**Background**

Universities, colleges and hobby groups that teach robot navigation need a small tracked robot that drives over rough floors and dry ground, maps its surroundings and looks about with a camera. We are a specialist maker and sell through dealers. They do simple repairs themselves, so wear parts and electronics must come out with hand tools.

We assemble and test in house. Our suppliers cover sheet metal, machining, castings, plastics, rubber, fasteners, springs, extrusions, finishing and circuit boards.

**Goals**

- Drive at 0.3 m/s or more, and turn on the spot.
- Climb a 15 degree ramp with full payload.
- Cross 5 mm cables; keep 15 mm free under the body when loaded.
- Turn the camera all round, and tilt it from 40 degrees down to 80 degrees up.
- Scan at least 260 degrees round the robot in one flat plane, with the front clear.
- Run for 1 hour at an average of 30 W, and charge from 12.6 V without being opened.

**Constraints**

- Volume: 1,500 a year.
- Size: at most 260 mm long, 220 mm wide and 280 mm high, with the head level.
- Mass: at most 3.0 kg without payload.
- Payload: 1 kg on the body and 0.2 kg on the camera head.
- Body accessories use the M4 slot nuts of 10 x 20 mm profile. Head accessories clamp on a MIL-STD-1913 rail.
- Host computer: 85 x 56 mm board, M2.5 holes on 49 x 58 mm.
- Depth camera: 91 x 28 x 17.5 mm, two M4 holes 75 mm apart, facing forward.
- Lidar: 38.6 mm square foot, about 35 mm high.
- One switch cuts all drives.
- Use indoors and on dry ground; no rain.
- Cells, host computer and track must be replaceable with hand tools.

**Design reasoning**

## What the tracks and the head must carry

At the brief's limits the robot weighs 3.0 + 1.2 = 4.2 kg, or 41 N. I take a rolling resistance of 0.15 for a small plastic track, still to be measured.

- **Ramp:** 41.2 N x (sin 15° + 0.15 cos 15°) = 16.6 N, or 8.3 N a track.
- **Turning on the spot:** with friction 0.5, road wheels 18 and 54 mm from the middle, so 36 mm on average, and tracks 143 mm apart, scrubbing takes 0.5 x 41.2 x 36 / 143 = 5.2 N a track. Rolling adds 3.1 N.
- **Ridge:** the whole robot may rest on two wheels, about 21 N each.
- **Head:** 0.2 kg with its centre 20 mm above the rail acts 65 mm from the tilt axis, 0.13 N m. The head itself, estimated at 165 g, adds at most 0.11 N m.

## Four storeys in a small box

A hull between the tracks holds motors and cells. Above it come an open electronics bay, a sensor deck and the head tower.

| Choice | Alternative | Why it loses |
|---|---|---|
| Folded sheet body | Moulded shell | Needs large tools for 1,500 a year, and a new tool for each change of sensor |
| Road wheels on sprung arms | Fixed wheels | A 5 mm cable lifts the nose 5 mm and shakes the cameras; on arms it rises about 4 mm empty, and 3 mm with full payload |
| Motor 17.5 mm behind the sprocket axis, on a flat gearbox | Motor on that axis | The nose sheet's inner face passes 5 mm from the axis, and the motor's radius is 12.2 mm |
| Lidar on the deck, ahead of the tower | Lidar above the head | It would turn with the head, or need a frame in the camera's view |
| Yoke on a thrust bearing | Yoke on the pan servo alone | The servo's small output shaft would take every knock on the head |

The motors set the hull's width. Two of them, each reaching 38 mm in, lie end to end in 79 mm with 3 mm between.

## Driving the tracks

The sprocket has 18 teeth at 8.1 mm pitch, so one turn moves the robot 146 mm. At 144 rpm that is 0.35 m/s, but the battery falls to 9 V, and the 12 V motor then gives at most 0.35 x 9 / 12 = 0.26 m/s, and less under load. Its pitch radius is 23.3 mm, so the ramp needs 8.3 N x 23.3 mm = 0.19 N m. The gearmotor gives 0.2 N m rated and 0.5 N m at its peak. Turning takes 8.3 N x 23.3 mm = 0.19 N m.

Each track has 63 links. That makes 189,000 links a year, which justifies a mould. Acetal runs on the stainless pins without grease. Guide horns stand 0.3 mm from each wheel face and keep the track on its teeth. The idler moves 2 mm each way in a slot to set the tension.

In reverse the slack track rides up the sprocket, by an estimated 2 mm. The rail screws therefore stand only 1 mm below the fender, 3.2 mm above the cleats.

## Eight arms that give

Each arm swings 32 degrees and lifts its wheel 7.9 mm. The 7.5 N/mm spring is stretched 0.8 mm at rest. It pulls 9.1 mm from the pivot, and the wheel pushes at 12.6 mm: 6.0 x 9.1 / 12.6 = 4.3 N lifts the arm off its stop. At full lift it takes 39 N x 6.4 / 14.9 = 16.8 N.

With its load spread evenly, the robot puts 5.2 N on each wheel and sinks about 0.3 mm. That leaves 7.6 mm of travel, and 21.7 mm under the hull sides, whose lower edges stand at 22 mm. The idlers' nuts hang about 1 mm lower.

A payload at one corner sets the springs' rate. Over the front end of a rail, 1 kg stands 85 mm to the side and 77 mm ahead of the road wheels' middle. The nearest wheel is 75.5 mm to the side and 54 mm ahead, and the squares of all eight distances add up to 45,600 and 12,960 mm². So that wheel takes 9.8 x (85 x 75.5 / 45,600 + 77 x 54 / 12,960) = 4.5 N more. The robot's own centre, an estimated 7 mm ahead, adds 0.9 N, which makes 10.6 N. At 2.9 mm of lift the arm carries 20.1 N x 8.2 / 14.0 = 11.8 N, so at least 5 mm of travel and 17 mm under the body remain. A spring of 3.5 N/mm would carry only 7.8 N at full lift; the arm would reach its stop and leave less than 14 mm.

## A head that looks down over the lidar

The tilt axis is 210 mm up. At 45 degrees down the lens comes to 161 mm, and the lidar's top is at 150 mm.

Both axes use the same bus servo, with 1 N m rated and 2.9 N m stalled. Tilt needs at most 0.24 N m.

Yoke, head and payload weigh about 3.8 N. On the bearing's ball circle, 16.75 mm in radius, they resist only 0.06 N m, and the yoke would lift. A spring under the pan servo's shaft screw adds 10.4 N/mm x 2.8 mm = 29 N, which holds 0.49 N m. The servo's disc floats 0.5 mm on its spline, so the yoke rests on the bearing and not on the servo.

## Pieces and how they are made

| Pieces | Material | Process |
|---|---|---|
| Cover, belly pan, hull sides, deck, front plate, pan plate, yoke, head bracket, hood | 5052-H32, 1.2 to 2 mm | Laser-cut and, except the pan plate, folded; inner bend radius one thickness |
| Sprocket plates | 5052-H32, 2 mm | Laser-cut |
| Carriers | Stainless 304, 2 mm | Laser-cut, pin seats reamed |
| Swing arms, 12,000 a year | Stainless 304, 3 mm | Stamped, seats reamed |
| Track links | Acetal | Moulded, side cores for the pin bores |
| Rail end blocks | PA6-GF30 | Moulded |
| Track pins | Stainless 304 | Cut from wire, one end upset and knurled |
| Axles; pivots | C10C; 23MnB4 | Cold-headed, threads rolled; pivots hardened and ground |
| Wheels, bearing retainer | 6061-T6 | Turned |
| Arm bushes | Phosphor bronze | Turned |
| Couplings | Brass C360 | Hexagon bar, turned |
| Posts, spacers | 6061-T6 | Bar, cut and faced |
| Side rails, head rail | 6063-T6 | Extruded and sawn; head slots milled |
| Suspension springs; pan spring | Stainless 304; spring steel | Coiled |
| Cell guard, display panes | Acrylic | Laser-cut |
| Three circuit boards | FR4 | Etched and assembled |

Motors, servos, bearings, cameras, lidar, lamps, host, cells, connectors, relay and standard fasteners are bought.

## Power, and leads without a slip ring

One hour at 30 W takes 30 Wh. From three cells in series at 11.1 V that is 2.7 Ah, so the cells bought must hold at least 3 Ah each. Motor limits of 2.2 A and servo stalls of 2.7 A add up to 9.8 A. With every other load the estimate is 11.5 A, under a 12 A fuse; the cells bought must be rated for that current too.

The head turns 180 degrees each way, so plain leads will do. They loop behind the tower, and a bight under the deck pays out 30 mm for the tilt servo. The latching button opens the supply board's main transistor and cuts every drive.

## Building it, and opening it again

1. Screw the motors to the hull sides, set the sides on the belly pan, and screw the built-up suspensions to them.
2. Fit the sprockets. Pin each track together flat, wind it round and close it with the last pin.
3. Fit the supply board, cells and guard. Plug the looped leads and close the cover, which already carries the driver board.
4. Stack the host upside down over the driver board.
5. Screw down the deck with its tower, put the USB plugs in through the open front, then fit the front plate.

Four screws at the hull's ends release the belly pan, which comes away with the cells. Two front screws and four deck screws give access to the host. A track pin can be pushed out behind the idler, where the track stands clear of hull and skirt.

## Check against the brief

| Target | Verdict |
|---|---|
| 260 x 220 x 280 mm | Met: about 231 x 197 x 252 mm |
| 3.0 kg | Specified at 2.41 kg; adding up the pieces gives an estimate of 2.74 kg. To be weighed |
| 0.3 m/s | Missed as the battery runs down: 0.35 m/s at 12 V, at most 0.26 m/s at 9 V. The gearmotor must be changed for one that still turns at 124 rpm or more on 9 V while it gives 0.2 N m |
| Turning on the spot | 0.19 of 0.2 N m with the friction assumed; to be tested, also on carpet |
| 15 degree ramp, loaded | 0.19 of 0.2 N m rated; to be tested |
| 15 mm under the body | Met: about 20 mm with the load spread evenly, and at least 17 mm with 1 kg at one corner |
| 5 mm cables | 7.6 mm of travel left with the load spread evenly, at least 5 mm under a corner that carries 1 kg; to be tested |
| Camera movement | Met: 180 degrees each way, 45 down, 90 up |
| 260 degree scan | Met: 295 degrees between the tower's front posts |
| 1 hour at 30 W | 33 Wh nominal with 3 Ah cells; to be tested |
| Charging unopened | Met: 12.6 V socket on the rear slope |
| Payloads | Head met: 0.24 N m, against 0.49 N m at the bearing and 0.44 N m at the servo's torque limit. Body: the rails rest on the fenders, and their end blocks hold them down; to be tested |
| Standard accessories, host, sensors | Met: 10 x 20 mm rails for M4 slot nuts, MIL-STD-1913 head rail, host holes 49 x 58 mm, depth camera holes 75 mm apart, 39.4 mm opening for the lidar's 38.6 mm foot |
| One switch | Met: the button cuts the battery from every drive |
| Hand-tool service | Met: eight screws free the cells and ten the host, one pin opens a track, and arms and wheels are bolted on |

These weak spots remain; where a test or a sum is named, the point is still open:

- The gearbox bush is the sprocket's only bearing, and the sprocket overhangs it. It is likely to wear first. Its life under the track's pull must be worked out before release; if that is too short, the sprocket needs an outer bearing.
- There are no brakes, so a robot switched off on a ramp may roll. The driver board carries a relay whose resting contacts short both motors, so that the robot can only creep; how slowly must be tested on the ramp with full payload. If that is too fast, the motors need a holding brake. The relay alone might hold on down to 1.2 V, which a rolling motor can supply, so a voltage detector on the board cuts its coil off below 7 V.
- Nothing is sealed. That suits use without rain, but running on gritty dry ground must be tested.
- The tower hides part of the view behind the lidar.
- A hand that stalled the tilt servo at its full 2.9 N m would lift the yoke off its bearing, which holds 0.49. The servo's torque limit is therefore set to 15% of its stall, 0.44 N m. A push on the head lifts the yoke all the same: at the tilt axis, 43 mm above the bearing, 0.49 N m / 0.043 m = 11 N is enough. Whether the servo's shaft stands it must be tested; if not, the yoke needs a catch that holds it down.
- The springs are hard for an empty robot. At 2.74 kg it puts 3.4 N on each wheel, so its arms rest on their stops, and a 5 mm cable lifts its nose about 4 mm. How much that shakes the cameras must be tested.

design.py (build123d, millimetres) builds the pieces and their assembly, and ends with product, the parts list, where each made piece names the folder of its shop programs. Its other words: bodies: what moves as one, the first standing still; joins: how the copies of a body hold; joints: a tree, each at 0 in the pose drawn; stops: copies that meet at the end of a range; loops: pins that close a linkage; rolls: how it runs on the floor; springs: their two ends; cables: drawn only; order: each copy with the way it comes from, and how far; show: about six seconds of the product at work; along: threaded on before the wire is fixed; yearly: how many are made in a year; spec: the ratings, loads, sizes and flows of such a product; drives: what moves each axis; tools: tool points with their payload. Part 1 of 3:

FILE: design.py
"""Tracked off-road robot with a pan-tilt camera head, a lidar and a depth camera.

x runs to the robot's left, the nose points to -y, and the pan axis stands at x = y = 0.
"""

from bisect import bisect
from itertools import accumulate, pairwise, product as combinations
from math import acos, atan2, cos, degrees, dist, hypot, pi, radians, sin, sqrt, tan

from build123d import *


SIDES = (1, -1)  # left, right
UP, DOWN, AHEAD, ASTERN = (0, 0, 1), (0, 0, -1), (0, -1, 0), (0, 1, 0)
ON_FACE = (Align.CENTER, Align.CENTER, Align.MIN)
UNDER_FACE = (Align.CENTER, Align.CENTER, Align.MAX)
CLEAR = {2: 2.4, 2.5: 2.9, 3: 3.4, 4: 4.5, 5: 5.3}  # clearance hole for each thread
PANEL_PLAY = 0.4  # of a cut and coated opening over what stands in it
PITCH = {2: 0.4, 2.5: 0.45, 3: 0.5, 4: 0.7, 5: 0.8}
CLINCH_HOLE = 4.2  # self-clinching nuts and standoffs, M2 to M3
M2_HEAD, M2_SINK = 3.8, 4.5  # ISO 7046 head, and the ISO 15065 countersink in which it lies under the face
BOARD_T, BOARD_CORNER = 1.6, 3

# Sheet. Every bend has an inner radius of one thickness
HULL_T, DECK_T, HEAD_T = 2, 1.5, 1.2

# Hull; places on its side are (y, z)
HULL_X, COVER_Z, BELLY_Z = 39.5, 81, 24
SKIRT_X, FENDER_FRONT, FENDER_REAR = 98.4, -93, 68
GLACIS_Y, NOSE_Z, SLOPE_Y, TAIL_Z = -91, 61.3, 65.5, 50.5
NOSE_LIP, TAIL_LIP = 29.5, 27  # from the apex to the free edge
NOSE_SCREW, TAIL_SCREW, LIP_SCREW_X = 23.5, 21.5, 24.5  # from the apex
LIP_X, FLAP_X = 37, 34.6  # the belly's flaps pass clear of the screw heads inside the hull
COVER_SCREW_X, COVER_SCREW_Y, SIDE_TAB_W = 32, (-63.5, 55), 10
EAR_Y, EAR_W, EAR_X, SIDE_FOOT = (-45, 45), 24, 42.5, 22  # the belly's ears tie the sides together
TENON_W, TENON_PLAY, TENON_SLIDE = 10, 0.5, 4
PANEL_ROW = 21  # down the rear slope
BUTTON_X, JACK_X, AERIAL_X, BLANK_X = 0, -15, -31, (18.5, 31)
BUTTON_D, JACK_D, AERIAL_D = 10, 8, 6.35
DISPLAY_Y, DISPLAY_SCREW_X, DISPLAY_T, PANE_T = 56, 22, 3, 1.5

# Side rails: 10 x 20 slotted profile for M4 slot nuts
RAIL_X, RAIL_Y, RAIL_LENGTH, RAIL_W, RAIL_H, RAIL_FLOOR = 85, -12.5, 144, 20, 10, 3
BLOCK_LENGTH, BLOCK_GAP, BLOCK_SCREW, BLOCK_SEAT = 8.2, 0.2, 4.8, 3
BLOCK_RELIEF, BLOCK_HEEL = 0.3, 1.5  # a block stands on its heel and its tongue only

# Track; a link's x runs outward from the middle of the track
TRACK_X, TRACK_W, LINK_PITCH, LINKS = 71.5, 44, 8.1, 63
KNUCKLE_R, KNUCKLE_PLAY = 1.5, 0.25
LINK_BORES = [(1.3, 0), (1.4, LINK_PITCH - 0.08)]  # diameter, y; the running bore is set in by its play, so that a taut track has the sprocket's pitch
LINK_BEND, SEATED_SWING = (-22, 52), (-8.7, 45)  # from link to link; of a link about its knuckle in the sprocket
FIRST_PIN, SAG_R = 1.5, 100  # degrees past the top of the sprocket; curve of the upper run
KNUCKLE_EDGES = (2, 6, 11.4, 16.4)
LINK_PLATE = (-0.9, 0.6)
CLEAT_W, CLEAT_H, RIB_Y, RIB_W, RIB_H = 2, 3.5, 3.1, 0.8, 2.9
HORN_PLAY, HORN_T, HORN_H = 0.3, 1.6, 6.4  # a horn runs at each face of the wheels
TOOTH_PLAY, TOOTH_WINDOW_DEPTH = 0.6, 2.1  # beside the sprocket's plates, more than the horns let the track wander
PIN_D, PIN_LENGTH, PIN_KNURL_D, PIN_KNURL = 1.2, 43.5, 1.39, 4
PIN_POINT, PIN_LEAD_IN = 1, 0.3

# Track drive
SPROCKET_AT, TEETH, TOOTH_TIP_R, TOOTH_SEAT_R, SPROCKET_T = (-87.5, 48), 18, 25, 1.75, 2
SPROCKET_R = LINK_PITCH / 2 / sin(pi / TEETH)
SPROCKET_X, SPROCKET_POST, SPROCKET_POST_R = 62.5, 25, 12.2
OUTER_PLATE_X = SPROCKET_X + SPROCKET_T + SPROCKET_POST
TOOTH_WINDOW = (SPROCKET_X - TOOTH_PLAY - TRACK_X, SPROCKET_X + SPROCKET_T + TOOTH_PLAY - TRACK_X)
COUPLING_X, COUPLING_AF, COUPLING_NECK, COUPLING_BORE, COUPLING_TAP = 54, 14, 7.5, 14, 10
COUPLING_HEX, COUPLING_STEM_D, COUPLING_BEVEL = 15, 10, 1.4
SET_SCREW, SET_SCREW_AT, SHAFT_D, SHAFT_FLAT = (3, 4), 4, 6, 2.5
GEARBOX_MID, GEARBOX_SIZE, GEARBOX_T = 10, (47, 36), 12
GEARBOX_HOLES = [(-3.5, 14), (-3.5, -14), (26.5, 14), (26.5, -14)]  # from the shaft
GEARBOX_SCREWS = [(SPROCKET_AT[0] + y, SPROCKET_AT[1] + z) for y, z in GEARBOX_HOLES[1:]]
MOTOR_OFFSET, MOTOR_D, MOTOR_LENGTH = 17.5, 24.4, 38
MOTOR_AT = (SPROCKET_AT[0] + MOTOR_OFFSET, SPROCKET_AT[1])

# Suspension
CARRIER_X, CARRIER_T = HULL_X + GEARBOX_T, 2
CARRIER_POSTS = [(75.5, 40), (75.5, 29), (40, 40), (-32, 40)]
ARM_T, ARM_SWING = 3, 32
BUSH_D, BUSH_COLLAR, BUSH_SEAT, BUSH_PRESS = 10, 4, 8, 0.03
BUSH_LENGTH, ARM_X = BUSH_COLLAR + ARM_T, CARRIER_X + CARRIER_T + BUSH_COLLAR
PIVOTS = [(59 - 36 * k, 25) for k in range(4)]
ARM_AXLE, ARM_TAIL = (-12.6, -8), (9.5, 2)  # from the pivot
ARM_EYES = [(*ARM_AXLE, 6.3), (*ARM_TAIL, 4.2), (0, 0, 6.5)]
PIVOT_D, PIVOT_PLAY, PIVOT_SHOULDER, PIVOT_THREAD = 5, 0.06, BUSH_LENGTH + 0.2, 7
SPRING_X, SPRING_SLANT, SPRING_SPAN, SPRING_D, SPRING_WIRE = 65, 123, 36, 8, 1.3
SPRING_PIN_D, SPRING_PIN_RIDGES, SPRING_PIN_NECK, SPRING_PIN_LENGTH = 4, 4.08, 2.6, 16
SPRING_COILS, SPRING_PRELOAD = 11, 0.8  # 7.5 N/mm: an arm leaves its stop at 4.3 N on the wheel, carries 11.8 N at 2.9 of lift, and is fully lifted at 16.8 N
SPRING_WINDOW = [(5.5, 12.5), (-4, 22)]  # from the pivot
SPRING_LENGTH = SPRING_SPAN + SPRING_PIN_NECK + SPRING_WIRE  # between the middles of the hooks' wire
WHEEL_X, WHEEL_D, WHEEL_W, WHEEL_FACE_D, WHEEL_GROOVE_D = 70, 24, 11, 19.5, 21
BEARING_BORE, BEARING_D, BEARING_W, BEARING_PRESS = 5, 16, 5, 0.012  # 625-2Z
SHIM_D, SHIM_T = 10, WHEEL_W - 2 * BEARING_W  # DIN 988, between the inner rings
WHEEL_WEB_D = SHIM_D + 0.5  # keeps the shim on the axis until the axle comes
ROLLERS = [(99.8, 25.3), (68, 57.1), (3.5, 57.6), (-42, 57.6)]  # the idler and three return rollers
CARRIER_TOP, CARRIER_DIP = 62, (21, 41, 58)  # below the upper run at its slackest: from y, to y, z
IDLER_TRAVEL = 2  # each way in its slot, which takes up 7 of track in all
ROAD_WHEELS = [(y + ARM_AXLE[0], z + ARM_AXLE[1]) for y, z in PIVOTS]
ROAD_AXLE, ROLLER_AXLE, AXLE_THREAD = (9.5, 31), (11, 37), 9  # head across, length

# Electronics
STACK_HOLES = list(combinations((24.5, -24.5), (-36.5, 21.5)))  # Raspberry Pi pattern, 49 x 58
STACK_LOW, STACK_HIGH = 6, 16  # the host's USB sockets hang clear above the plugs of the driver board
DRIVER_Z = COVER_Z + STACK_LOW
DRIVER_AT, DRIVER_SIZE = (-4.5, -7.5), 65
HOST_Z, HEADER_AT = DRIVER_Z + BOARD_T + STACK_HIGH, (-24.5, -7.5)
SUPPLY_SIZE, SUPPLY_POST, GUARD_POST, GUARD_T = (60, 93), 8, 20, 2
SUPPLY_HOLES = list(combinations((26, -26), (-42.5, 42.5)))
SUPPLY_Z, CELL_PITCH, CELL_D, CELL_LENGTH = BELLY_Z + SUPPLY_POST, 19.5, 18.4, 65
CELL_X, CELL_PIN_Y, CELL_PIN_D = [k * CELL_PITCH for k in (-1, 0, 1)], 36, 1.6
SPEAKER_X, SPEAKER_Y, SPEAKER_FEET = 46, -15.5, 17.5
AUDIO_AT, AUDIO_SIZE, AUDIO_POST = (0, -3), (60, 32), 4
AUDIO_HOLES = list(combinations((26, -26), (-12, 12)))
AUDIO_SCREWS = [(AUDIO_AT[0] + x, AUDIO_AT[1] + y) for x, y in AUDIO_HOLES]

# Deck
DECK_Z, DECK_X, DECK_FRONT, DECK_REAR, WING_Z = 119, 62, -94, 62, 100.3
DECK_UNDER = DECK_Z - DECK_T
DECK_POST_X, DECK_POST_Y, DECK_POST_AF, DECK_POST_BEVEL = 43, (-46, 42), 5, 0.5
FRONT_TAB_X, FRONT_TAB_Y = (22, 46.5), -68.6  # the screws stand two thicknesses clear of the bend
LEAD_HOLE, LEAD_HOLE_D = (-15.5, 42), 14
FRONT_PLATE_Y, LAMP_X, LAMP_Z, LAMP_THREAD = -76.8, 56.3, 99.5, 10
DEPTH_Z, DEPTH_SIZE, DEPTH_SCREW_X, DEPTH_LENS_Z = 101.3, (91, 28, 17.5), 37.5, 106.5
LIDAR_Y, LIDAR_W, LIDAR_EAR_T, LIDAR_BASE_Z, LIDAR_TOP_Z = -49, 38.6, 2, 137.5, 150
LIDAR_SCREWS = [(23.4, -6), (-23.4, -6), (0, 23.4)]
LIDAR_NOTCH = (10, 5)  # passes the lidar's plug, in front of its socket

# Bus servo ST3215: z is its output axis, measured from the middle of its case
SERVO_W, SERVO_BACK, SERVO_FRONT, SERVO_CASE, SERVO_PAD = 24.7, -10.1, 35.1, 14.3, 16
SERVO_SCREW_X, SERVO_SCREW_NEAR, SERVO_SCREW_DRIVEN, SERVO_SCREW_IDLE = 10.25, 8.3, 29, 32.75
DISC_D, DISC_T, DISC_FACE, IDLER_FACE, DISC_CIRCLE = 20, 2.5, 19.1, 17.5, 14

# Tower and head; the head's places are measured from the middle of the tilt servo's axis
TOWER_HOLES = list(combinations((17, -17), (-17, 17)))
TOWER_POST, TOWER_POST_D, PAN_PLATE_T = 35, 5.5, 2
PAN_PLATE_Z = DECK_Z + TOWER_POST
THRUST_BORE, THRUST_D, THRUST_H = 25, 42, 11  # 51105
YOKE_Z, TILT_Z = PAN_PLATE_Z + PAN_PLATE_T + THRUST_H, 210
YOKE_X = (DISC_FACE + IDLER_FACE) / 2
HEAD_X = YOKE_X - DISC_FACE
DISC_FLOAT = 0.5  # the pan disc stands so far up its spline, and the yoke always lies on the bearing
RETAINER_H = YOKE_Z - (PAN_PLATE_Z - SERVO_PAD + DISC_FACE + DISC_FLOAT)
PAN_SPRING_D, PAN_SPRING_WIRE, PAN_SPRING_COILS, PAN_SPRING_FREE = 5.4, 0.8, 4, 9.2  # 30 N on the bearing, which then bears a tilting moment of 0.55 N m
PAN_SPRING_LENGTH = RETAINER_H - 3  # its screw is driven until the head is flush with the retainer
BRACKET_Y, BRACKET_X = -45, SERVO_PAD + HEAD_T
HOOD_X, HOOD_TOP, HOOD_TOP_X = BRACKET_X + 0.1 + HEAD_T, 32.4, 10
HOOD_SCREWS = [(-15.4, 17.5), (-35.4, 17.5)]
SPOT_Z, LENS_Z, CAMERA_POST = 21.5, 3.4, 5
CAMERA_HOLES = list(combinations((10.5, -10.5), (10.2, -3.2)))
HEAD_RAIL_Y, HEAD_RAIL_LENGTH, HEAD_RAIL_H, HEAD_RAIL_SCREWS = -21.3, 57, 9.4, (15, -5)
SLOT_W, SLOT_PITCH, SLOT_DEPTH, SLOTS, HEAD_RAIL_TAP = 5.3, 10, 3.1, 5, 5.5  # Picatinny, MIL-STD-1913


# ---------------------------------------------------------------- sketch and sheet features

def polar(radius, angle, centre=(0, 0)):
    return centre[0] + radius * cos(radians(angle)), centre[1] + radius * sin(radians(angle))


def both(half):
    """A right half of an outline, closed by its mirror image."""
    return half + [(-c[0], *c[1:]) for c in reversed(half)]


def outline(corners, radius=0, mode=Mode.ADD):
    """Sketches a polygon; a corner's third number is its own radius."""
    face = Face(Wire.make_polygon([c[:2] for c in corners]))
    for x, y, *own in corners:
        if r := own[0] if own else radius:
            face = face.fillet_2d(r, [face.vertices().sort_by_distance((x, y, 0))[0]])
    add(face if face.normal_at().Z > 0 else -face, mode=mode)


def holes(diameter, places):
    with Locations(*places):
        Circle(diameter / 2, mode=Mode.SUBTRACT)


def slot(start, end, width):
    with Locations(((start[0] + end[0]) / 2, (start[1] + end[1]) / 2)):
        SlotCenterToCenter(dist(start, end), width, degrees(atan2(end[1] - start[1], end[0] - start[0])), mode=Mode.SUBTRACT)


def arc_slot(centre, radius, start, end, width):
    arc = Edge.make_three_point_arc(*(polar(radius, a, centre) for a in (start, (start + end) / 2, end)))
    SlotArc(arc, width, mode=Mode.SUBTRACT)


def wrap(circles):
    """A band laid anticlockwise round (x, y, radius) circles: the angles at which it meets and leaves each."""
    leaves = [degrees(atan2(b[1] - a[1], b[0] - a[0]) - acos((a[2] - b[2]) / dist(a[:2], b[:2]))) for a, b in pairwise(circles + circles[:1])]
    return [(leaves[k - 1], leaves[k - 1] + (leaves[k] - leaves[k - 1]) % 360) for k in range(len(circles))]


def band(circles):
    """Sketches the shape inside such a band."""
    arcs = [[polar(c[2], a, c) for a in (start, (start + end) / 2, end)] for c, (start, end) in zip(circles, wrap(circles))]
    straights = [Edge.make_line(a[2], b[0]) for a, b in pairwise(arcs + arcs[:1])]
    add(Face(Wire([Edge.make_three_point_arc(*arc) for arc in arcs] + straights)))


def setback(thickness, angle):
    """From the outer apex of a bend to where the flat ends."""
    return 2 * thickness * tan(radians(angle) / 2)


def bend(plane, thickness, at, way, angle, *spans):
    """Bends the sheet that lies on plane, across way at the point at, and gives the flange's plane, whose y runs on along the sheet."""
    frame = plane.location * Pos(*at) * Rot(Z=degrees(atan2(way[1], way[0])) - 90)
    centre = 2 * thickness if angle > 0 else -thickness
    for a, b in spans:
        section = frame * Face(Wire.make_polygon([(a, 0, 0), (b, 0, 0), (b, 0, thickness), (a, 0, thickness)]))
        revolve(section, Axis((0, 0, centre), (1 if angle > 0 else -1, 0, 0)).located(frame), abs(angle))
    return Plane(frame * Pos(Z=centre) * Rot(X=angle) * Pos(Z=-centre))


def side_plane(x, z=0):
    """Sketches on it are (y, z); z is the height of the piece's origin."""
    return Plane((x, 0, -z), x_dir=(0, 1, 0), z_dir=(1, 0, 0))


def turned(profile):
    """Revolves (radius, z) corners about z."""
    revolve(Face(Wire.make_polygon([(r, 0, z) for r, z in profile])), Axis.Z)


def pocket(diameter, depth, places, way=DOWN):
    """Flat-bottomed holes from these points."""
    with Locations(*(along(p, way) for p in places)):
        Cylinder(diameter / 2, depth, align=ON_FACE, mode=Mode.SUBTRACT)


def block(x, y, z, mode=Mode.ADD):
    """A box between two values of each coordinate."""
    with Locations((sum(x) / 2, sum(y) / 2, sum(z) / 2)):
        Box(abs(x[1] - x[0]), abs(y[1] - y[0]), abs(z[1] - z[0]), mode=mode)


def along(point, way):
    return Plane(point, z_dir=way).location


def disc_holes():
    return [polar(DISC_CIRCLE / 2, 45 + 90 * k) for k in range(4)]


def spring_anchor(pivot):
    return polar(SPRING_SPAN, SPRING_SLANT, spring_hook(pivot))


def spring_hook(pivot):
    return pivot[0] + ARM_TAIL[0], pivot[1] + ARM_TAIL[1]


# ---------------------------------------------------------------- hull

NOSE = (GLACIS_Y - (COVER_Z - NOSE_Z), NOSE_Z)  # outer apexes of the cover's ends
TAIL = (SLOPE_Y + (COVER_Z - TAIL_Z), TAIL_Z)
BLOCK_SCREWS = [(s * RAIL_X, RAIL_Y + e * (RAIL_LENGTH / 2 + BLOCK_GAP + BLOCK_SCREW)) for s in SIDES for e in (-1, 1)]
COVER_SCREWS = [(s * COVER_SCREW_X, y) for s in SIDES for y in COVER_SCREW_Y]
DECK_POSTS = [(s * DECK_POST_X, y) for y in DECK_POST_Y for s in SIDES]
SPEAKER_SCREWS = [(s * SPEAKER_X, SPEAKER_Y + e * SPEAKER_FEET) for s in SIDES for e in (-1, 1)]
DISPLAY_SCREWS = [(s * DISPLAY_SCREW_X, DISPLAY_Y) for s in SIDES]


def make_cover():
    """Hull top, fenders, skirts and both sloping ends, folded from one sheet."""
    t, square, slant = HULL_T, setback(HULL_T, 90), setback(HULL_T, 45)
    edge, front, rear = SKIRT_X - square, GLACIS_Y + slant, SLOPE_Y - slant
    top = Plane.XY.offset(-t)
    with BuildPart() as cover:
        with BuildSketch(top):
            outline(both([(HULL_X, front), (HULL_X, front + 1.5, 0.8), (HULL_X + t, front + 1.5, 0.8), (HULL_X + t, FENDER_FRONT, 1), (edge, FENDER_FRONT),
                          (edge, FENDER_REAR), (HULL_X + t, FENDER_REAR, 1), (HULL_X + t, rear - 1.5, 0.8), (HULL_X, rear - 1.5, 0.8), (HULL_X, rear)]))
            outline(both([(31, -31), (31, 16), (20.5, 16), (20.5, 28)]), 3, Mode.SUBTRACT)  # leads rise from the hull
            with Locations((0, DISPLAY_Y)):
                RectangleRounded(25, 8, 1, mode=Mode.SUBTRACT)
            holes(CLEAR[3], COVER_SCREWS + DECK_POSTS)
            holes(CLEAR[2], DISPLAY_SCREWS)
            holes(CLEAR[2.5], SPEAKER_SCREWS + STACK_HOLES)
            holes(3, BLOCK_SCREWS)  # tapped in the fender itself; the screws stand out below it, clear of a track that rides up the sprocket's teeth
        extrude(amount=t)
        for s in SIDES:
            bend(top, t, (s * edge, 0), (s, 0), -90, (-s * FENDER_FRONT, -s * FENDER_REAR))
            with BuildSketch(side_plane(s * (SKIRT_X - t / 2), COVER_Z)):
                outline([(FENDER_REAR, COVER_Z - square, 0), (FENDER_FRONT, COVER_Z - square, 0), (-95, COVER_Z - square - 0.5, 0), (-102, 70), (-102, 52.5), (-71.5, 31, 10), (19, 31, 20), (57, 42, 10), (FENDER_REAR, 53)], 4)
                outline([(-16.5, 60.6), (-25, 60.6), (-29.5, 56.3, 2), (-34, 60.6), (-42.8, 60.6), (-29.5, 50.7)], 0.3, Mode.SUBTRACT)
                for y in (-35, -54.2):
                    outline([(y, 47), (y - 8.5, 47), (y - 27, 60.6), (y - 18.5, 60.6)], 0.3, Mode.SUBTRACT)
                slot((5, 47.7), (40.5, 47.7), 1.6)
            extrude(amount=t / 2, both=True)
        for way, start, apex_z, lip, screw, tip_x in ((-1, front, NOSE_Z, NOSE_LIP, NOSE_SCREW, LIP_X), (1, rear, TAIL_Z, TAIL_LIP, TAIL_SCREW, FLAP_X)):
            run = (COVER_Z - apex_z) * sqrt(2) - slant - square
            slope = bend(top, t, (0, start), (0, way), -45, (-HULL_X, HULL_X))
            with BuildSketch(slope):
                outline(both([(HULL_X, 0), (HULL_X, run - 1.5), (LIP_X, run)]))
                if way > 0:
                    for x, d in ((BUTTON_X, BUTTON_D), (JACK_X, JACK_D), *((x, AERIAL_D) for x in (AERIAL_X, *BLANK_X))):
                        holes(d + PANEL_PLAY, [(x, PANEL_ROW - slant)])
            extrude(amount=t)
            under = bend(slope, t, (0, run), (0, 1), -90, (-LIP_X, LIP_X))
            with BuildSketch(under):
                outline(both([(LIP_X, 0), (LIP_X, screw - square - 6), (tip_x - 0.5, screw - square - 3), (tip_x - 0.5, lip - square, 2)]))
                holes(CLINCH_HOLE, [(s * LIP_SCREW_X, screw - square) for s in SIDES])
            extrude(amount=t)
    return cover.part


def make_belly():
    """Floor of the hull. Its ears take the sides' tenons, and its flaps lie on the cover's lips; with their four screws out it slides down and back, bringing the cells with it."""
    t, slant, half = HULL_T, setback(HULL_T, 45), HULL_X - HULL_T
    fronts = [(way, apex[0] - way * (apex[1] - BELLY_Z - t * sqrt(2) + slant), (apex[1] - BELLY_Z) * sqrt(2) - t - slant - screw)
              for way, apex, screw in ((-1, NOSE, NOSE_SCREW), (1, TAIL, TAIL_SCREW))]
    with BuildPart() as belly:
        with BuildSketch():
            outline(both([(FLAP_X, fronts[0][1]), (FLAP_X, fronts[0][1] + 3), (half, fronts[0][1] + 6), (half, fronts[1][1] - 6), (FLAP_X, fronts[1][1] - 3), (FLAP_X, fronts[1][1])]))
            with Locations(*((0, y) for y in EAR_Y)):
                RectangleRounded(2 * EAR_X, EAR_W, 1)
                with GridLocations(2 * HULL_X - t, 0, 2, 1):
                    Rectangle(t + TENON_PLAY, TENON_W + TENON_SLIDE + TENON_PLAY, mode=Mode.SUBTRACT)
            holes(CLINCH_HOLE, SUPPLY_HOLES)
        extrude(amount=t)
        for way, start, screw in fronts:
            flap = bend(Plane.XY, t, (0, start), (0, way), 45, (-FLAP_X, FLAP_X))
            with BuildSketch(flap):
                outline(both([(FLAP_X, 0, 0), (FLAP_X, screw + 1), (31, screw + 7.5), (18.5, screw + 7.5), (15.5, screw + 4.7)]), 1.5)
                holes(CLEAR[3] + PANEL_PLAY, [(s * LIP_SCREW_X, screw) for s in SIDES])
            extrude(amount=t)
    return belly.part


def make_left_side():
    """Side of the hull, with two tabs for the cover; its origin is at the belly's height on its outer face."""
    t, top, square = HULL_T, COVER_Z - HULL_T, setback(HULL_T, 90)
    inset = t * (sqrt(2) - 1) + 0.3
    wall = side_plane(-t, BELLY_Z)
    with BuildPart() as side:
        with BuildSketch(wall):
            reliefs = [c for y in COVER_SCREW_Y for c in ((y - 7, top), (y - 7, top - 5.5, 0.8), (y - 5, top - 5.5, 0.8), (y - 5, top - square, 0),
                                                           (y + 5, top - square, 0), (y + 5, top - 5.5, 0.8), (y + 7, top - 5.5, 0.8), (y + 7, top))]
            outline([(GLACIS_Y + inset, top, 2.5), *reliefs, (SLOPE_Y - inset, top, 2), (TAIL[0] - 3, TAIL_Z - 0.1, 1.5), (87, 43.5), (87, 30, 3), (79, SIDE_FOOT, 3),
                     (-86, SIDE_FOOT, 3), (-109.5, 45.5, 3), (-109.5, 59.3, 2)], 0.5)
            for y, e in combinations(EAR_Y, SIDES):  # a notch each side of a tenon, with a lead-in
                tenon, ear = (y + (TENON_SLIDE + e * width) / 2 for width in (TENON_W, EAR_W + TENON_SLIDE + TENON_PLAY))
                outline([(tenon - e, SIDE_FOOT), (tenon, SIDE_FOOT + 1), (tenon, BELLY_Z + t), (ear, BELLY_Z + t), (ear, SIDE_FOOT)], mode=Mode.SUBTRACT)
            outline([(-107, 45.5), (-103.5, 42), (-103.5, 50), (-107, 53.5)], 0.6, Mode.SUBTRACT)  # eye for a strap
            holes(MOTOR_D + 1.1, [MOTOR_AT])
            holes(CLEAR[3], GEARBOX_SCREWS + CARRIER_POSTS)
        extrude(amount=t)
        for y in COVER_SCREW_Y:
            tab = bend(wall, t, (y, top - square), (0, 1), -90, (-SIDE_TAB_W / 2, SIDE_TAB_W / 2))
            with BuildSketch(tab):
                outline(both([(SIDE_TAB_W / 2, 0), (SIDE_TAB_W / 2, 8.5, 2)]))
                holes(CLINCH_HOLE, [(0, HULL_X - square - COVER_SCREW_X)])
            extrude(amount=t)
    return side.part


def make_right_side():
    with BuildPart() as side:
        add(mirror(make_left_side(), Plane.YZ, mode=Mode.PRIVATE))
    return side.part


def rail_section():
    with BuildSketch() as section:
        outline(both([(3.3, RAIL_FLOOR), (5.5, 5.6), (5.5, 8.3), (3.1, 8.3), (3.1, RAIL_H), (RAIL_W / 2, RAIL_H, 1.2), (RAIL_W / 2, 0, 1.2)]), 0.4)
        holes(3, [(s * 7.1, 2.8) for s in SIDES])
    return section.sketch


def make_side_rail():
    with BuildPart() as rail:
        extrude(Plane.XZ * rail_section(), RAIL_LENGTH / 2, both=True)
    return rail.part


TONGUE_W, TONGUE_LENGTH, TONGUE_H = 6.2, 5, 2.8


def make_rail_block():
    """Closes a rail. Its screw, between heel and tongue, clamps the tongue on the floor of the rail's slot."""
    with BuildPart() as end:
        with BuildSketch():
            outline(both([(RAIL_W / 2, 0), (RAIL_W / 2, 2.4), (4.6, BLOCK_LENGTH)]))
        extrude(amount=RAIL_H, taper=1)
        with BuildSketch(Plane.YZ):
            outline([(2, RAIL_H), (BLOCK_LENGTH, 4.8), (BLOCK_LENGTH, RAIL_H)])
        extrude(amount=RAIL_W, both=True, mode=Mode.SUBTRACT)
        with BuildSketch(Plane.XY.offset(BLOCK_SEAT)):
            with Locations((0, BLOCK_SCREW + 3)):
                SlotCenterToCenter(6, 5.9, 90)
            for s in SIDES:
                outline([(s * 4.1, 2), (s * 8.7, 2), (s * 4.1, 7)], 0.3)
        extrude(amount=RAIL_H, taper=-1, mode=Mode.SUBTRACT)
        with BuildSketch(Plane.XY.offset(RAIL_FLOOR)):
            outline(both([(TONGUE_W / 2, 1), (TONGUE_W / 2, -TONGUE_LENGTH, 1.5)]))
        extrude(amount=TONGUE_H)
        block((-RAIL_W, RAIL_W), (0, BLOCK_LENGTH - BLOCK_HEEL), (0, BLOCK_RELIEF), Mode.SUBTRACT)
        pocket(CLEAR[3], BLOCK_SEAT, [(0, BLOCK_SCREW, BLOCK_SEAT)])
    return end.part


def make_display_pane():
    """One lies over the window, and one under the display."""
    with BuildPart() as pane:
        with BuildSketch():
            RectangleRounded(52, 14, 3)
            holes(CLEAR[2], [(x, 0) for x, _ in DISPLAY_SCREWS])
        extrude(amount=PANE_T)
    return pane.part


def make_cell_guard():
    """Keeps the cells in their holder; leads rise through the bays at its ends."""
    w, length = SUPPLY_SIZE
    with BuildPart() as guard:
        with BuildSketch():
            outline(both([(21, -34), (21, -length / 2), (w / 2, -length / 2), (w / 2, length / 2), (21, length / 2), (21, 34)]), 2)
            holes(CLEAR[3], SUPPLY_HOLES)
            for s in SIDES:
                slot((s * CELL_PITCH / 2, -22), (s * CELL_PITCH / 2, 22), 8)
        extrude(amount=GUARD_T)
    return guard.part


# ---------------------------------------------------------------- track and drive

def knuckle_spans():
    """Across a link: its own knuckles at the cleat, and those that reach into the next link."""
    edges = sorted(s * e for s in SIDES for e in (*KNUCKLE_EDGES, TRACK_W / 2))
    spans = list(pairwise(edges))
    return spans[::2], spans[1::2]


def make_link():
    """Its cleat lies under the pin at y = 0; the horns guide the wheels, and the sprocket's inner plate works in the window."""
    (low, high), room, half = LINK_PLATE, KNUCKLE_R + KNUCKLE_PLAY, TRACK_W / 2
    own, reaching = knuckle_spans()
    edge, reach = OUTER_PLATE_X - TOOTH_PLAY - TRACK_X, WHEEL_W / 2 + HORN_PLAY + HORN_T / 2
    with BuildPart() as link:
        with BuildSketch(Plane.XY.offset(low)):
            outline(both([(edge, 0), (edge, 2), (KNUCKLE_EDGES[-1] - 0.15, 5), (KNUCKLE_EDGES[-1] - 0.15, LINK_PITCH - room)]))
            for a, b in reaching:
                with Locations(((a + b) / 2, LINK_PITCH - 1)):
                    Rectangle(b - a - 0.3, 2)
        extrude(amount=high - low)
        with BuildSketch(Plane.XZ):
            outline(both([(half, 0), (half, -1.8), (18.5, -CLEAT_H), (10.5, -CLEAT_H), (10, -3), (7.4, -3), (6.9, -CLEAT_H), (1.8, -CLEAT_H), (1.3, -3)]))
        extrude(amount=CLEAT_W / 2, both=True)
        block((-KNUCKLE_EDGES[-1] + 0.4, KNUCKLE_EDGES[-1] - 0.4), (RIB_Y - RIB_W / 2, RIB_Y + RIB_W / 2), (low, -RIB_H))
        with BuildSketch(Plane.XY.offset(low)):
            for (a, b), lean in combinations(reaching, SIDES):
                x = (a + b) / 2 + lean * ((b - a) / 2 - 0.6)
                outline([(x - 0.4, 0), (x + 0.4, 0), (x + 0.4 - lean * 0.5, 6.2), (x - 0.4 - lean * 0.5, 6.2)])
        extrude(amount=-1.1)
        for spans, y, play in ((own, 0, 0), (reaching, LINK_PITCH, 0.15)):
            for a, b in spans:
                with Locations(along((a + play, y, 0), (1, 0, 0))):
                    Cylinder(KNUCKLE_R, b - a - 2 * play, align=ON_FACE)
        for a, b in reaching:
            block((a, b), (-room, room), (-room, room), Mode.SUBTRACT)
        block(TOOTH_WINDOW, (KNUCKLE_R + 0.1, LINK_PITCH), (-TOOTH_WINDOW_DEPTH, high), Mode.SUBTRACT)
        for x in (WHEEL_X + WHEEL_W / 2 - TRACK_X + s * reach for s in SIDES):
            with BuildSketch(Plane.YZ.offset(x)):
                with Locations((LINK_PITCH / 2, 0)):
                    outline(both([(1.5, 0), (1.05, HORN_H, 1)]))
            horn = extrude(amount=HORN_T / 2, both=True, mode=Mode.PRIVATE)
            with BuildSketch(Plane.XZ):
                with Locations((x, 0)):
                    outline(both([(HORN_T / 2, 0), (HORN_T / 2 - 0.15, HORN_H + 1)]))
            add(horn & extrude(amount=-LINK_PITCH, mode=Mode.PRIVATE))
        for bore, y in LINK_BORES:
            pocket(bore, TRACK_W, [(-half, y, 0)], (1, 0, 0))
        with Locations(along((half, 0, 0), (1, 0, 0))):  # where the pin goes in
            Cone(LINK_BORES[0][0] / 2, LINK_BORES[0][0] / 2 + PIN_LEAD_IN, PIN_LEAD_IN, align=UNDER_FACE, mode=Mode.SUBTRACT)
    return link.part


def make_track_pin():
    """Its knurled end bites in the link's outer knuckle; a flat punch presses it flush."""
    with BuildPart() as pin:
        turned([(0, 0), (PIN_KNURL_D / 2, 0), (PIN_KNURL_D / 2, PIN_KNURL), (PIN_D / 2, PIN_KNURL + 0.4), (PIN_D / 2, PIN_LENGTH - PIN_POINT), (PIN_D / 4, PIN_LENGTH), (0, PIN_LENGTH)])
    return pin.part


def sprocket_posts():
    return [polar(SPROCKET_POST_R, 120 * k) for k in range(3)]


def sprocket_sketch():
    """Seats for the knuckles at every 20 degrees, and holes for the posts."""
    with BuildSketch() as plate:
        Circle(TOOTH_TIP_R)
        with PolarLocations(SPROCKET_R, TEETH):
            Circle(TOOTH_SEAT_R, mode=Mode.SUBTRACT)
            Polygon(polar(TOOTH_SEAT_R, 130), polar(TOOTH_SEAT_R, -130), (2.2, -4.4), (2.2, 4.4), align=None, mode=Mode.SUBTRACT)
        holes(CLEAR[3], sprocket_posts())
    return plate.sketch


def make_inner_sprocket():
    """Driven by the coupling's hexagon."""
    with BuildPart() as plate:
        with BuildSketch():
            add(sprocket_sketch())
            RegularPolygon(COUPLING_AF / 2 + 0.15, 6, major_radius=False, mode=Mode.SUBTRACT)
        extrude(amount=SPROCKET_T)
    return plate.part


def make_outer_sprocket():
    with BuildPart() as plate:
        with BuildSketch():
            add(sprocket_sketch())
            holes(CLEAR[4], [(0, 0)])
        extrude(amount=SPROCKET_T)
    return plate.part


COUPLING_LENGTH = OUTER_PLATE_X - COUPLING_X
COUPLING_NECK_D = COUPLING_AF - 0.4


def make_coupling():
    """Its set screw bears on the shaft's flat."""
    with BuildPart() as coupling:
        with BuildSketch():
            RegularPolygon(COUPLING_AF / 2, 6, major_radius=False)
        extrude(amount=COUPLING_LENGTH)
        neck, stem, bevel = COUPLING_NECK_D / 2, COUPLING_STEM_D / 2, COUPLING_BEVEL
        with BuildSketch(Plane.XZ):
            outline([(0, 0), (neck - 0.3, 0), (neck, 0.3), (neck, COUPLING_NECK - bevel), (neck + bevel, COUPLING_NECK), (neck + bevel, COUPLING_HEX - bevel), (neck, COUPLING_HEX),
                     (stem, COUPLING_HEX), (stem, COUPLING_LENGTH - 0.5), (stem - 0.5, COUPLING_LENGTH), (0, COUPLING_LENGTH)])
        revolve(mode=Mode.INTERSECT)
        pocket(SHAFT_D, COUPLING_BORE, [(0, 0, 0)], UP)
        pocket(4, COUPLING_TAP, [(0, 0, COUPLING_LENGTH)])
        pocket(SET_SCREW[0], COUPLING_AF, [(0, 0, SET_SCREW_AT)], ASTERN)
    return coupling.part


POST_TAP = 8


def post(diameter, length, bevel=0.2):
    """Round post, tapped M3 from both ends, or right through if it is short."""
    with BuildPart() as part:
        Cylinder(diameter / 2, length, align=ON_FACE)
        chamfer(part.edges().filter_by(GeomType.CIRCLE), bevel)
        pocket(3, POST_TAP, [(0, 0, 0)], UP)
        pocket(3, POST_TAP, [(0, 0, length)])
    return part.part


POSTS = {"sprocket": (5, SPROCKET_POST), "carrier": (6, GEARBOX_T), "tower": (TOWER_POST_D, TOWER_POST),
         "deck": (DECK_POST_AF / cos(pi / 6), DECK_UNDER - COVER_Z)}


def make_sprocket_post():
    return post(*POSTS["sprocket"])


def make_carrier_post():
    return post(*POSTS["carrier"])


def make_tower_post():
    return post(*POSTS["tower"])


def make_deck_post():
    corners, length = POSTS["deck"]
    with BuildPart() as hexagon:
        add(post(corners + 0.2, length, DECK_POST_BEVEL + 0.1))
        with BuildSketch():
            RegularPolygon(corners / 2, 6)
        extrude(amount=length, mode=Mode.INTERSECT)
    return hexagon.part


# ---------------------------------------------------------------- suspension

def make_carrier():
    """Carries one side's arms and rollers; its origin is the rearmost pivot."""
    axle_r, axle_angle = hypot(*ARM_AXLE), degrees(atan2(ARM_AXLE[1], ARM_AXLE[0]))
    tail_r, tail_angle = hypot(*ARM_TAIL), degrees(atan2(ARM_TAIL[1], ARM_TAIL[0]))
    play, (idler_y, idler_z), (dip_front, dip_rear, dip_z) = 0.25, ROLLERS[0], CARRIER_DIP
    flank, rear = CARRIER_TOP - dip_z, ROLLERS[1][0]
    with BuildPart() as carrier:
        with BuildSketch(Plane.XY.shift_origin((-PIVOTS[0][0], -PIVOTS[0][1], 0))):
            band([(-68, 20, 5), (58, 20, 5), (idler_y + IDLER_TRAVEL, idler_z, 6.5), (*ROLLERS[1], 6.5), (-61, CARRIER_TOP - 5.5, 5.5)])
            outline([(-61, CARRIER_TOP, 0), (dip_front - flank, CARRIER_TOP), (dip_front, dip_z), (dip_rear, dip_z), (dip_rear + flank, CARRIER_TOP), (rear - 8, CARRIER_TOP),
                     (rear + 2, CARRIER_TOP + 5, 0), (-61, CARRIER_TOP + 5, 0)], 3, Mode.SUBTRACT)
            for pivot in PIVOTS:
                slot(*([a + b for a, b in zip(pivot, end)] for end in SPRING_WINDOW), 13)
                arc_slot(pivot, axle_r, axle_angle - ARM_SWING, axle_angle + 20, 12.4)  # room for the axle's nut and its socket
                inset = degrees(play / tail_r)  # the tail pin stops at both ends
                arc_slot(pivot, tail_r, tail_angle - ARM_SWING + inset, tail_angle - inset, SPRING_PIN_RIDGES + 2 * play)
            holes(3.2, PIVOTS)
            holes(SPRING_PIN_D, [spring_anchor(p) for p in PIVOTS])
            slot((idler_y - IDLER_TRAVEL, idler_z), (idler_y + IDLER_TRAVEL, idler_z), CLEAR[5])
            holes(CLEAR[5], ROLLERS[1:])
            holes(CLEAR[3], CARRIER_POSTS + GEARBOX_SCREWS[-1:])
        extrude(amount=CARRIER_T)
    return carrier.part


def make_swing_arm():
    with BuildPart() as arm:
        with BuildSketch():
            band(ARM_EYES)
            holes(BUSH_SEAT, [(0, 0)])
            holes(CLEAR[5], [ARM_AXLE])
            holes(SPRING_PIN_D, [ARM_TAIL])
        extrude(amount=ARM_T)
    return arm.part


BUSH_EDGE = 0.3


def make_arm_bush():
    """Pressed into an arm up to its collar, and greased; z = 0 runs on the carrier."""
    bore, seat, collar, edge = PIVOT_D / 2, (BUSH_SEAT + BUSH_PRESS) / 2, BUSH_D / 2, BUSH_EDGE
    with BuildPart() as bush:
        turned([(bore, 0), (collar - edge, 0), (collar, edge), (collar, BUSH_COLLAR), (seat, BUSH_COLLAR), (seat, BUSH_LENGTH - edge), (seat - edge, BUSH_LENGTH), (bore, BUSH_LENGTH)])
    return bush.part


PIVOT_HEAD, PIVOT_SOCKET = (6.5, 1.2), (2.5, 1.4)


def make_pivot():
    """Shouldered pin; z = 0 bears on the carrier."""
    r, head, top = (PIVOT_D - PIVOT_PLAY) / 2, PIVOT_HEAD[0] / 2, PIVOT_SHOULDER + PIVOT_HEAD[1]
    with BuildPart() as pin:
        turned([(0, -PIVOT_THREAD), (1.2, -PIVOT_THREAD), (1.5, 0.3 - PIVOT_THREAD), (1.5, 0), (r, 0), (r, PIVOT_SHOULDER), (head, PIVOT_SHOULDER), (head, top - 0.3), (head - 0.3, top), (0, top)])
        with BuildSketch(Plane.XY.offset(top)):  # a key holds it against its locknut
            RegularPolygon(PIVOT_SOCKET[0] / 2, 6, major_radius=False)
        extrude(amount=-PIVOT_SOCKET[1], mode=Mode.SUBTRACT)
    return pin.part


AXLE_D, AXLE_SEAT, AXLE_HEAD, AXLE_SOCKET = 4.96, (7.6, 0.3), 1.8, (3, 1.8)


def axle(head_d, length):
    """Flat-headed axle bolt; the step under its head bears on the inner ring only."""
    r, (seat, step) = AXLE_D / 2, AXLE_SEAT
    with BuildPart() as bolt:
        turned([(0, -length), (2, -length), (2.5, 0.5 - length), (2.5, AXLE_THREAD - length), (r, AXLE_THREAD - length), (r, 0), (seat / 2, 0), (seat / 2, step),
                (head_d / 2, step), (head_d / 2, AXLE_HEAD - 0.3), (head_d / 2 - 0.3, AXLE_HEAD), (0, AXLE_HEAD)])
        with BuildSketch(Plane.XY.offset(AXLE_HEAD)):
            RegularPolygon(AXLE_SOCKET[0] / 2, 6, major_radius=False)
        extrude(amount=-AXLE_SOCKET[1], mode=Mode.SUBTRACT)
    return bolt.part


def make_road_axle():
    return axle(*ROAD_AXLE)


def make_roller_axle():
    return axle(*ROLLER_AXLE)


def wheel_rim():
    """(radius, z) from one face to the middle: a chamfered disc, and half the groove."""
    face, rim = WHEEL_FACE_D / 2, WHEEL_D / 2
    return [(face, 0), (rim, 2), (rim, 3), (WHEEL_GROOVE_D / 2, 4.5)]


def make_wheel():
    seat, web = (BEARING_D - BEARING_PRESS) / 2, WHEEL_WEB_D / 2
    half = [(web, BEARING_W), (seat, BEARING_W), (seat, 0.3), (seat + 0.3, 0), *wheel_rim()]
    with BuildPart() as wheel:
        turned(half + [(r, WHEEL_W - z) for r, z in reversed(half)])
    return wheel.part


SLEEVE_BORE = 5.2
SLEEVES = {"arm": (8, WHEEL_X - ARM_X - ARM_T, 0.2), "roller": (8, WHEEL_X - CARRIER_X - CARRIER_T, 0.2)}  # across, long, chamfer


def sleeve(diameter, length, nose):
    with BuildPart() as part:
        Cylinder(diameter / 2, length, align=ON_FACE)
        chamfer(part.edges().filter_by(GeomType.CIRCLE).sort_by(Axis.Z)[-1], nose)
        Hole(SLEEVE_BORE / 2)
    return part.part


def make_arm_spacer():
    return sleeve(*SLEEVES["arm"])


def make_roller_spacer():
    return sleeve(*SLEEVES["roller"])


def make_spring():
    """Its free length inside the hooks is set to 0.3 either way, and gauged."""
    with BuildPart() as spring:
        Cylinder(SPRING_D / 2, SPRING_LENGTH, align=ON_FACE)
        Hole(SPRING_D / 2 - SPRING_WIRE)
    return spring.part

# ---------------------------------------------------------------- deck

LIDAR_HOLES = [(x, LIDAR_Y + y) for x, y in LIDAR_SCREWS]
FRONT_SCREWS = [(s * DECK_POST_X, FRONT_TAB_Y) for s in SIDES]


def make_deck():
    """Sensor deck with a wing folded down and under at each side."""
    t, square, slant = DECK_T, setback(DECK_T, 90), setback(DECK_T, 45)
    edge, run = DECK_X - slant, (DECK_Z - WING_Z) * sqrt(2) - slant - square
    ties = [(-55, 3, 12, 3.2), (46, 3.4, 12, 3.2), (55, 6, 21, 9.5)]  # slots across the fold: y, width, reach on the top and on the wing
    top = Plane.XY.offset(-t)
    with BuildPart() as deck:
        with BuildSketch(top):
            outline([(0, DECK_FRONT), (-55, DECK_FRONT, 2), (-edge, -87), (-edge, DECK_REAR), (0, DECK_REAR)])
            for y, width, reach, _ in ties:
                slot((-edge - 3, y), (reach - edge - width / 2, y), width)
            for a, b in ((-14, 1), (26, 35)):
                slot((-DECK_POST_X, a), (-DECK_POST_X, b), 4)
            holes(CLEAR[3], [(-DECK_POST_X, 13), (-26, 29), (-26, 42), (-17, 55), (-21, -79)])
            holes(6.5, [(-29, 55)])
            holes(LEAD_HOLE_D, [LEAD_HOLE])
        extrude(amount=t)
        stops = [-87, *(y + e * width / 2 for y, width, _, _ in ties for e in (-1, 1)), DECK_REAR]
        wing = bend(top, t, (-edge, 0), (-1, 0), -45, *zip(stops[::2], stops[1::2]))
        with BuildSketch(wing):
            outline([(-87, 0), (-82, 5.5, 1), (-82, 11.5, 1), (-87, 17.5, 1), (-87, run), (58, run), (58, 15, 1), (DECK_REAR, 10, 1), (DECK_REAR, 0)])
            for y, width, _, reach in ties:
                slot((y, -3), (y, reach - width / 2), width)
            row = 10.7
            holes(CLEAR[3], [(y, row) for y in (-61.5, -47.2, 26.4)])
            for a, b in ((-35.5, -23.3), (-17, -4), (2, 14.3)):
                slot((a, row), (b, row), 4.2)
            for a, b in ((-39.6, -35.5), (14.3, 18.4)):
                slot((a, row), (b, row), 2.8)
        extrude(amount=t)
        lip = bend(wing, t, (0, run), (0, 1), -90, (-87, 58))
        with BuildSketch(lip):
            outline([(-87, 0, 0), (-87, 4), (-76, 18), (2, 18), (12, 6.3), (58, 6.3, 3), (58, 0, 0)], 2)
        extrude(amount=t)
        mirror(about=Plane.YZ)
        with BuildSketch():
            with Locations((0, LIDAR_Y)):
                RectangleRounded(LIDAR_W + 2 * PANEL_PLAY, LIDAR_W + 2 * PANEL_PLAY, 4)
            with Locations((0, LIDAR_Y - LIDAR_W / 2 - PANEL_PLAY)):
                RectangleRounded(LIDAR_NOTCH[0], 2 * LIDAR_NOTCH[1], 1.5)
            with Locations((0, 16)):  # room for the pan servo's plugs
                SlotOverall(23, 11)
            Circle(4)
            with Locations((0, 55)):
                SlotOverall(22, 3.5)
        extrude(amount=-t, mode=Mode.SUBTRACT)
        pocket(CLEAR[3], t, DECK_POSTS + TOWER_HOLES + FRONT_SCREWS)
        pocket(CLEAR[2.5], t, LIDAR_HOLES)
        pocket(CLINCH_HOLE, t, AUDIO_SCREWS)
    return deck.part


def make_front_plate():
    """Carries the depth camera and the headlamps; its origin is under the deck, on its front face."""
    t, square = DECK_T, setback(DECK_T, 90)
    top, (inner, outer) = DECK_UNDER - square, FRONT_TAB_X
    face = Plane((0, t, -DECK_UNDER), x_dir=(1, 0, 0), z_dir=AHEAD)
    with BuildPart() as plate:
        with BuildSketch(face):
            outline(both([(7.5, 104), (7.5, 96), (16, 96), (16, 89.7), (63, 89.7), (66, 92.7), (66, 106.5), (63, 109.5), (50, 109.5), (outer, top, 0)]), 0.8)
            for s in SIDES:
                holes(LAMP_THREAD + PANEL_PLAY, [(s * LAMP_X, LAMP_Z), (s * 32, 97.5)])
                holes(CLEAR[4], [(s * DEPTH_SCREW_X, DEPTH_LENS_Z)])
                holes(CLEAR[3], [(s * 46, LAMP_Z)])
                holes(CLEAR[2], [(s * 10.5, 111.5), (s * 10.5, 99), (s * 20, 106), (s * 20, 93)])
                slot((s * (inner - 1), top + 1), (s * (inner - 1), top - 0.8), 2)
        extrude(amount=t)
        for s in SIDES:
            tab = bend(face, t, (0, top), (0, 1), -90, (s * inner, s * outer))  # it runs on behind the camera
            with BuildSketch(tab):
                outline([(s * inner, 0), (s * outer, 0), (s * (outer + 1.5), 3), (s * (outer + 1.5), 10, 2), (s * inner, 10, 2)])
                holes(CLINCH_HOLE, [(s * DECK_POST_X, FRONT_TAB_Y - FRONT_PLATE_Y - square)])
            extrude(amount=t)
    return plate.part


# ---------------------------------------------------------------- tower and head

PAN_SERVO_SCREWS = [(s * SERVO_SCREW_X, SERVO_SCREW_DRIVEN) for s in SIDES]
PAN_SERVO_SUNK = [(s * SERVO_SCREW_X, SERVO_SCREW_NEAR) for s in SIDES]


def make_pan_plate():
    """The servo hangs under it; the heads of the four post screws centre the thrust bearing on it."""
    with BuildPart() as plate:
        with BuildSketch():
            outline(both([(21, -21), (21, 21), (17, 25), (17, 37), (12, 42)]), 3)
            holes(DISC_D + 0.5, [(0, 0)])
            holes(CLEAR[3], TOWER_HOLES)
            holes(CLEAR[2], PAN_SERVO_SCREWS)
            slot((-7, 38), (7, 38), 3)
        extrude(amount=PAN_PLATE_T)
        with Locations(*((x, y, PAN_PLATE_T) for x, y in PAN_SERVO_SUNK)):  # under the bearing
            CounterSinkHole(CLEAR[2] / 2, M2_SINK / 2, PAN_PLATE_T, 90)
    return plate.part


RETAINER_D, RETAINER_BORE = THRUST_BORE - 0.06, 6.5


def make_retainer():
    """Centres the thrust bearing, and joins the servo's disc to the yoke; the pan spring lies in its bore."""
    with BuildPart() as retainer:
        Cylinder(RETAINER_D / 2, RETAINER_H, align=ON_FACE)
        chamfer(retainer.edges().filter_by(GeomType.CIRCLE), 0.4)
        Hole(RETAINER_BORE / 2)
        with Locations(*disc_holes()):
            Hole(CLEAR[3] / 2)
    return retainer.part


def make_pan_spring():
    """Hung from the servo's shaft by a screw, it presses disc and yoke down on the thrust bearing."""
    return make_ring(PAN_SPRING_D - 2 * PAN_SPRING_WIRE, PAN_SPRING_D, PAN_SPRING_LENGTH)


def make_yoke():
    t, square, axis = DECK_T, setback(DECK_T, 90), TILT_Z - YOKE_Z
    edge = YOKE_X + t - square
    with BuildPart() as yoke:
        with BuildSketch():
            Circle(17.7)
            Rectangle(2 * edge - 3, 40, mode=Mode.INTERSECT)
            Rectangle(2 * edge, 20)
            holes(CLEAR[3], disc_holes())
            holes(RETAINER_BORE, [(0, 0)])
        extrude(amount=t)
        for s in SIDES:
            bend(Plane.XY, t, (s * edge, 0), (s, 0), 90, (-10, 10))
            with BuildSketch(side_plane(s * (YOKE_X + t / 2), -axis)):
                outline([(10, square - axis, 0), (10, -36.5), (21, -25.5), (21, -6.2), (4.3, 10.5, 4), (-4.3, 10.5, 4), (-10.5, 4.3, 4), (-10.5, -4.3, 4), (1.8, -16.6, 3.5),
                         (-10, -28.5), (-10, square - axis, 0)], 2)
                holes(CLEAR[3], disc_holes())
                holes(8.2, [(0, 0)])
                for angle in (0, 90):
                    slot(polar(-3.6, angle), polar(3.6, angle), 3.6)
            extrude(amount=t / 2, both=True)
    return yoke.part


BRACKET_SCREWS = {s: [(-SERVO_SCREW_NEAR, SERVO_SCREW_X), (-far, SERVO_SCREW_X), (-far, -SERVO_SCREW_X)] for s, far in zip(SIDES, (SERVO_SCREW_DRIVEN, SERVO_SCREW_IDLE))}


def make_head_bracket():
    """Clasps the tilt servo, and carries camera, spotlight and hood."""
    t, square = HEAD_T, setback(HEAD_T, 90)
    edge, start, low, high = BRACKET_X - square, BRACKET_Y + square, -12, 22.3
    face = Plane((0, BRACKET_Y + t, 0), x_dir=(1, 0, 0), z_dir=AHEAD)
    with BuildPart() as bracket:
        with BuildSketch(face):
            outline(both([(edge, low), (edge, high), (edge - 0.5, high + 2, 1), (7.5, 30.3, 1)]))
            holes(LAMP_THREAD + PANEL_PLAY, [(0, SPOT_Z)])
            holes(CLINCH_HOLE, CAMERA_HOLES)
            slot((-4, -7.5), (4, -7.5), 4.5)  # the camera's lead
        extrude(amount=t)
        for s in SIDES:
            bend(face, t, (s * edge, 0), (s, 0), -90, (-s * low, -s * high))
            with BuildSketch(side_plane(s * (BRACKET_X - t / 2))):
                outline([(start, low, 0), (start, high, 0), (-12, high), (-6, 13.5), (-6, 9.3), (-8, 7.5), (-11.5, 7.5), (-11.5, 12.7), (-17.3, 12.7), (-17.3, 9.6), (-26, 9.6), (-26, 7.3),
                         (-35.3, 7.3), (-35.3, -7.3), (-26, -7.3), (-26, -11.5), (-27.5, -13), (-36, -13), (-37.5, low)], 0.6)
                holes(CLEAR[2], {*BRACKET_SCREWS[1], *BRACKET_SCREWS[-1]})
                holes(CLINCH_HOLE, HOOD_SCREWS)
            extrude(amount=t / 2, both=True)
    return bracket.part


def make_hood():
    t, slant = HEAD_T, setback(HEAD_T, 45)
    edge, drop = HOOD_TOP_X - slant, HOOD_X - HOOD_TOP_X
    run, eave, front, rear = drop * sqrt(2) - 2 * slant, HOOD_TOP - drop - slant, -66, 10
    top = Plane.XY.offset(HOOD_TOP - t)
    with BuildPart() as hood:
        with BuildSketch(top):
            outline([(0, front), (-edge, front), (-edge, rear), (-7, rear, 0.5), (-5, 14, 1), (0, 14)])
        extrude(amount=t)
        facet = bend(top, t, (-edge, 0), (-1, 0), -45, (front, rear))
        with BuildSketch(facet):
            outline([(front, 0), (front, 3.5, 1), (-61.7, 7.8, 1), (-61.7, run), (6, run), (rear, 7, 1), (rear, 0)])
        extrude(amount=t)
        bend(facet, t, (0, run), (0, 1), -45, (-61.7, 6))
        with BuildSketch(side_plane(-HOOD_X)):
            outline([(6, eave, 0), (-5.2, 12), (-6.8, 13.2), (-11, 13.2), (-12.4, 14), (-19, 14), (-20, 14.7), (-32, 14.7), (-35.2, 12), (-35.2, -8), (-40.2, -13), (-48, -13),
                     (-58, -3), (-58, 16), (-61.7, 19.8), (-61.7, eave, 0)], 1)
            outline([(-38.9, 10.3), (-40.6, 8.6), (-40.6, -9), (-38.9, -7.3)], 0.3, Mode.SUBTRACT)
            for k in range(5):  # vents
                slot((-39.7, 8.6 - 3.3 * k), (-44.7, 3.6 - 3.3 * k), 1.2)
        extrude(amount=t)
        with Locations(*(along((-HOOD_X, y, z), (-1, 0, 0)) for y, z in HOOD_SCREWS)):
            CounterSinkHole(CLEAR[2] / 2, M2_HEAD / 2, t, 90)
        mirror(about=Plane.YZ)
        pocket(CLEAR[3], t, [(0, HEAD_RAIL_Y + y, HOOD_TOP) for y in HEAD_RAIL_SCREWS])
        with BuildSketch(top):
            with Locations((0, 11)):  # for a cable tie
                SlotOverall(6, 2)
        extrude(amount=t, mode=Mode.SUBTRACT)
    return hood.part


def head_rail_section():
    return both([(7.8, 0), (7.8, 3.6), (10.6, 6.2), (10.6, 6.7), (7.9, HEAD_RAIL_H)])


def make_head_rail():
    with BuildPart() as rail:
        with BuildSketch(Plane.XZ):
            outline(head_rail_section())
        extrude(amount=HEAD_RAIL_LENGTH / 2, both=True)
        with Locations((0, 0, HEAD_RAIL_H)), GridLocations(0, SLOT_PITCH, 1, SLOTS):
            Box(30, SLOT_W, SLOT_DEPTH, align=UNDER_FACE, mode=Mode.SUBTRACT)
        pocket(3, HEAD_RAIL_TAP, [(0, y, 0) for y in HEAD_RAIL_SCREWS], UP)
    return rail.part


# ---------------------------------------------------------------- circuit boards

def board(size, hole_d, places, pin_d=0, pins=()):
    with BuildPart() as bare:
        with BuildSketch():
            RectangleRounded(*size, BOARD_CORNER)
            holes(hole_d, places)
            if pins:
                holes(pin_d, pins)
        extrude(amount=BOARD_T)
    return bare.part


DRIVER_HOLES = [(x - DRIVER_AT[0], y - DRIVER_AT[1]) for x, y in STACK_HOLES]
BOARDS = {"Driver board": ((DRIVER_SIZE, DRIVER_SIZE), 2.7, DRIVER_HOLES), "Supply board": (SUPPLY_SIZE, 3.2, SUPPLY_HOLES), "Audio board": (AUDIO_SIZE, 2.7, AUDIO_HOLES)}


def make_driver_board():
    return board(*BOARDS["Driver board"])


def make_supply_board():
    return board(*BOARDS["Supply board"], CELL_PIN_D, list(combinations(CELL_X, (CELL_PIN_Y, -CELL_PIN_Y))))


def make_audio_board():
    x, y = AUDIO_PORTS["headphones"]
    return board(*BOARDS["Audio board"], 1.7, [(x, y + 2.5), (x, y - 4.5)])
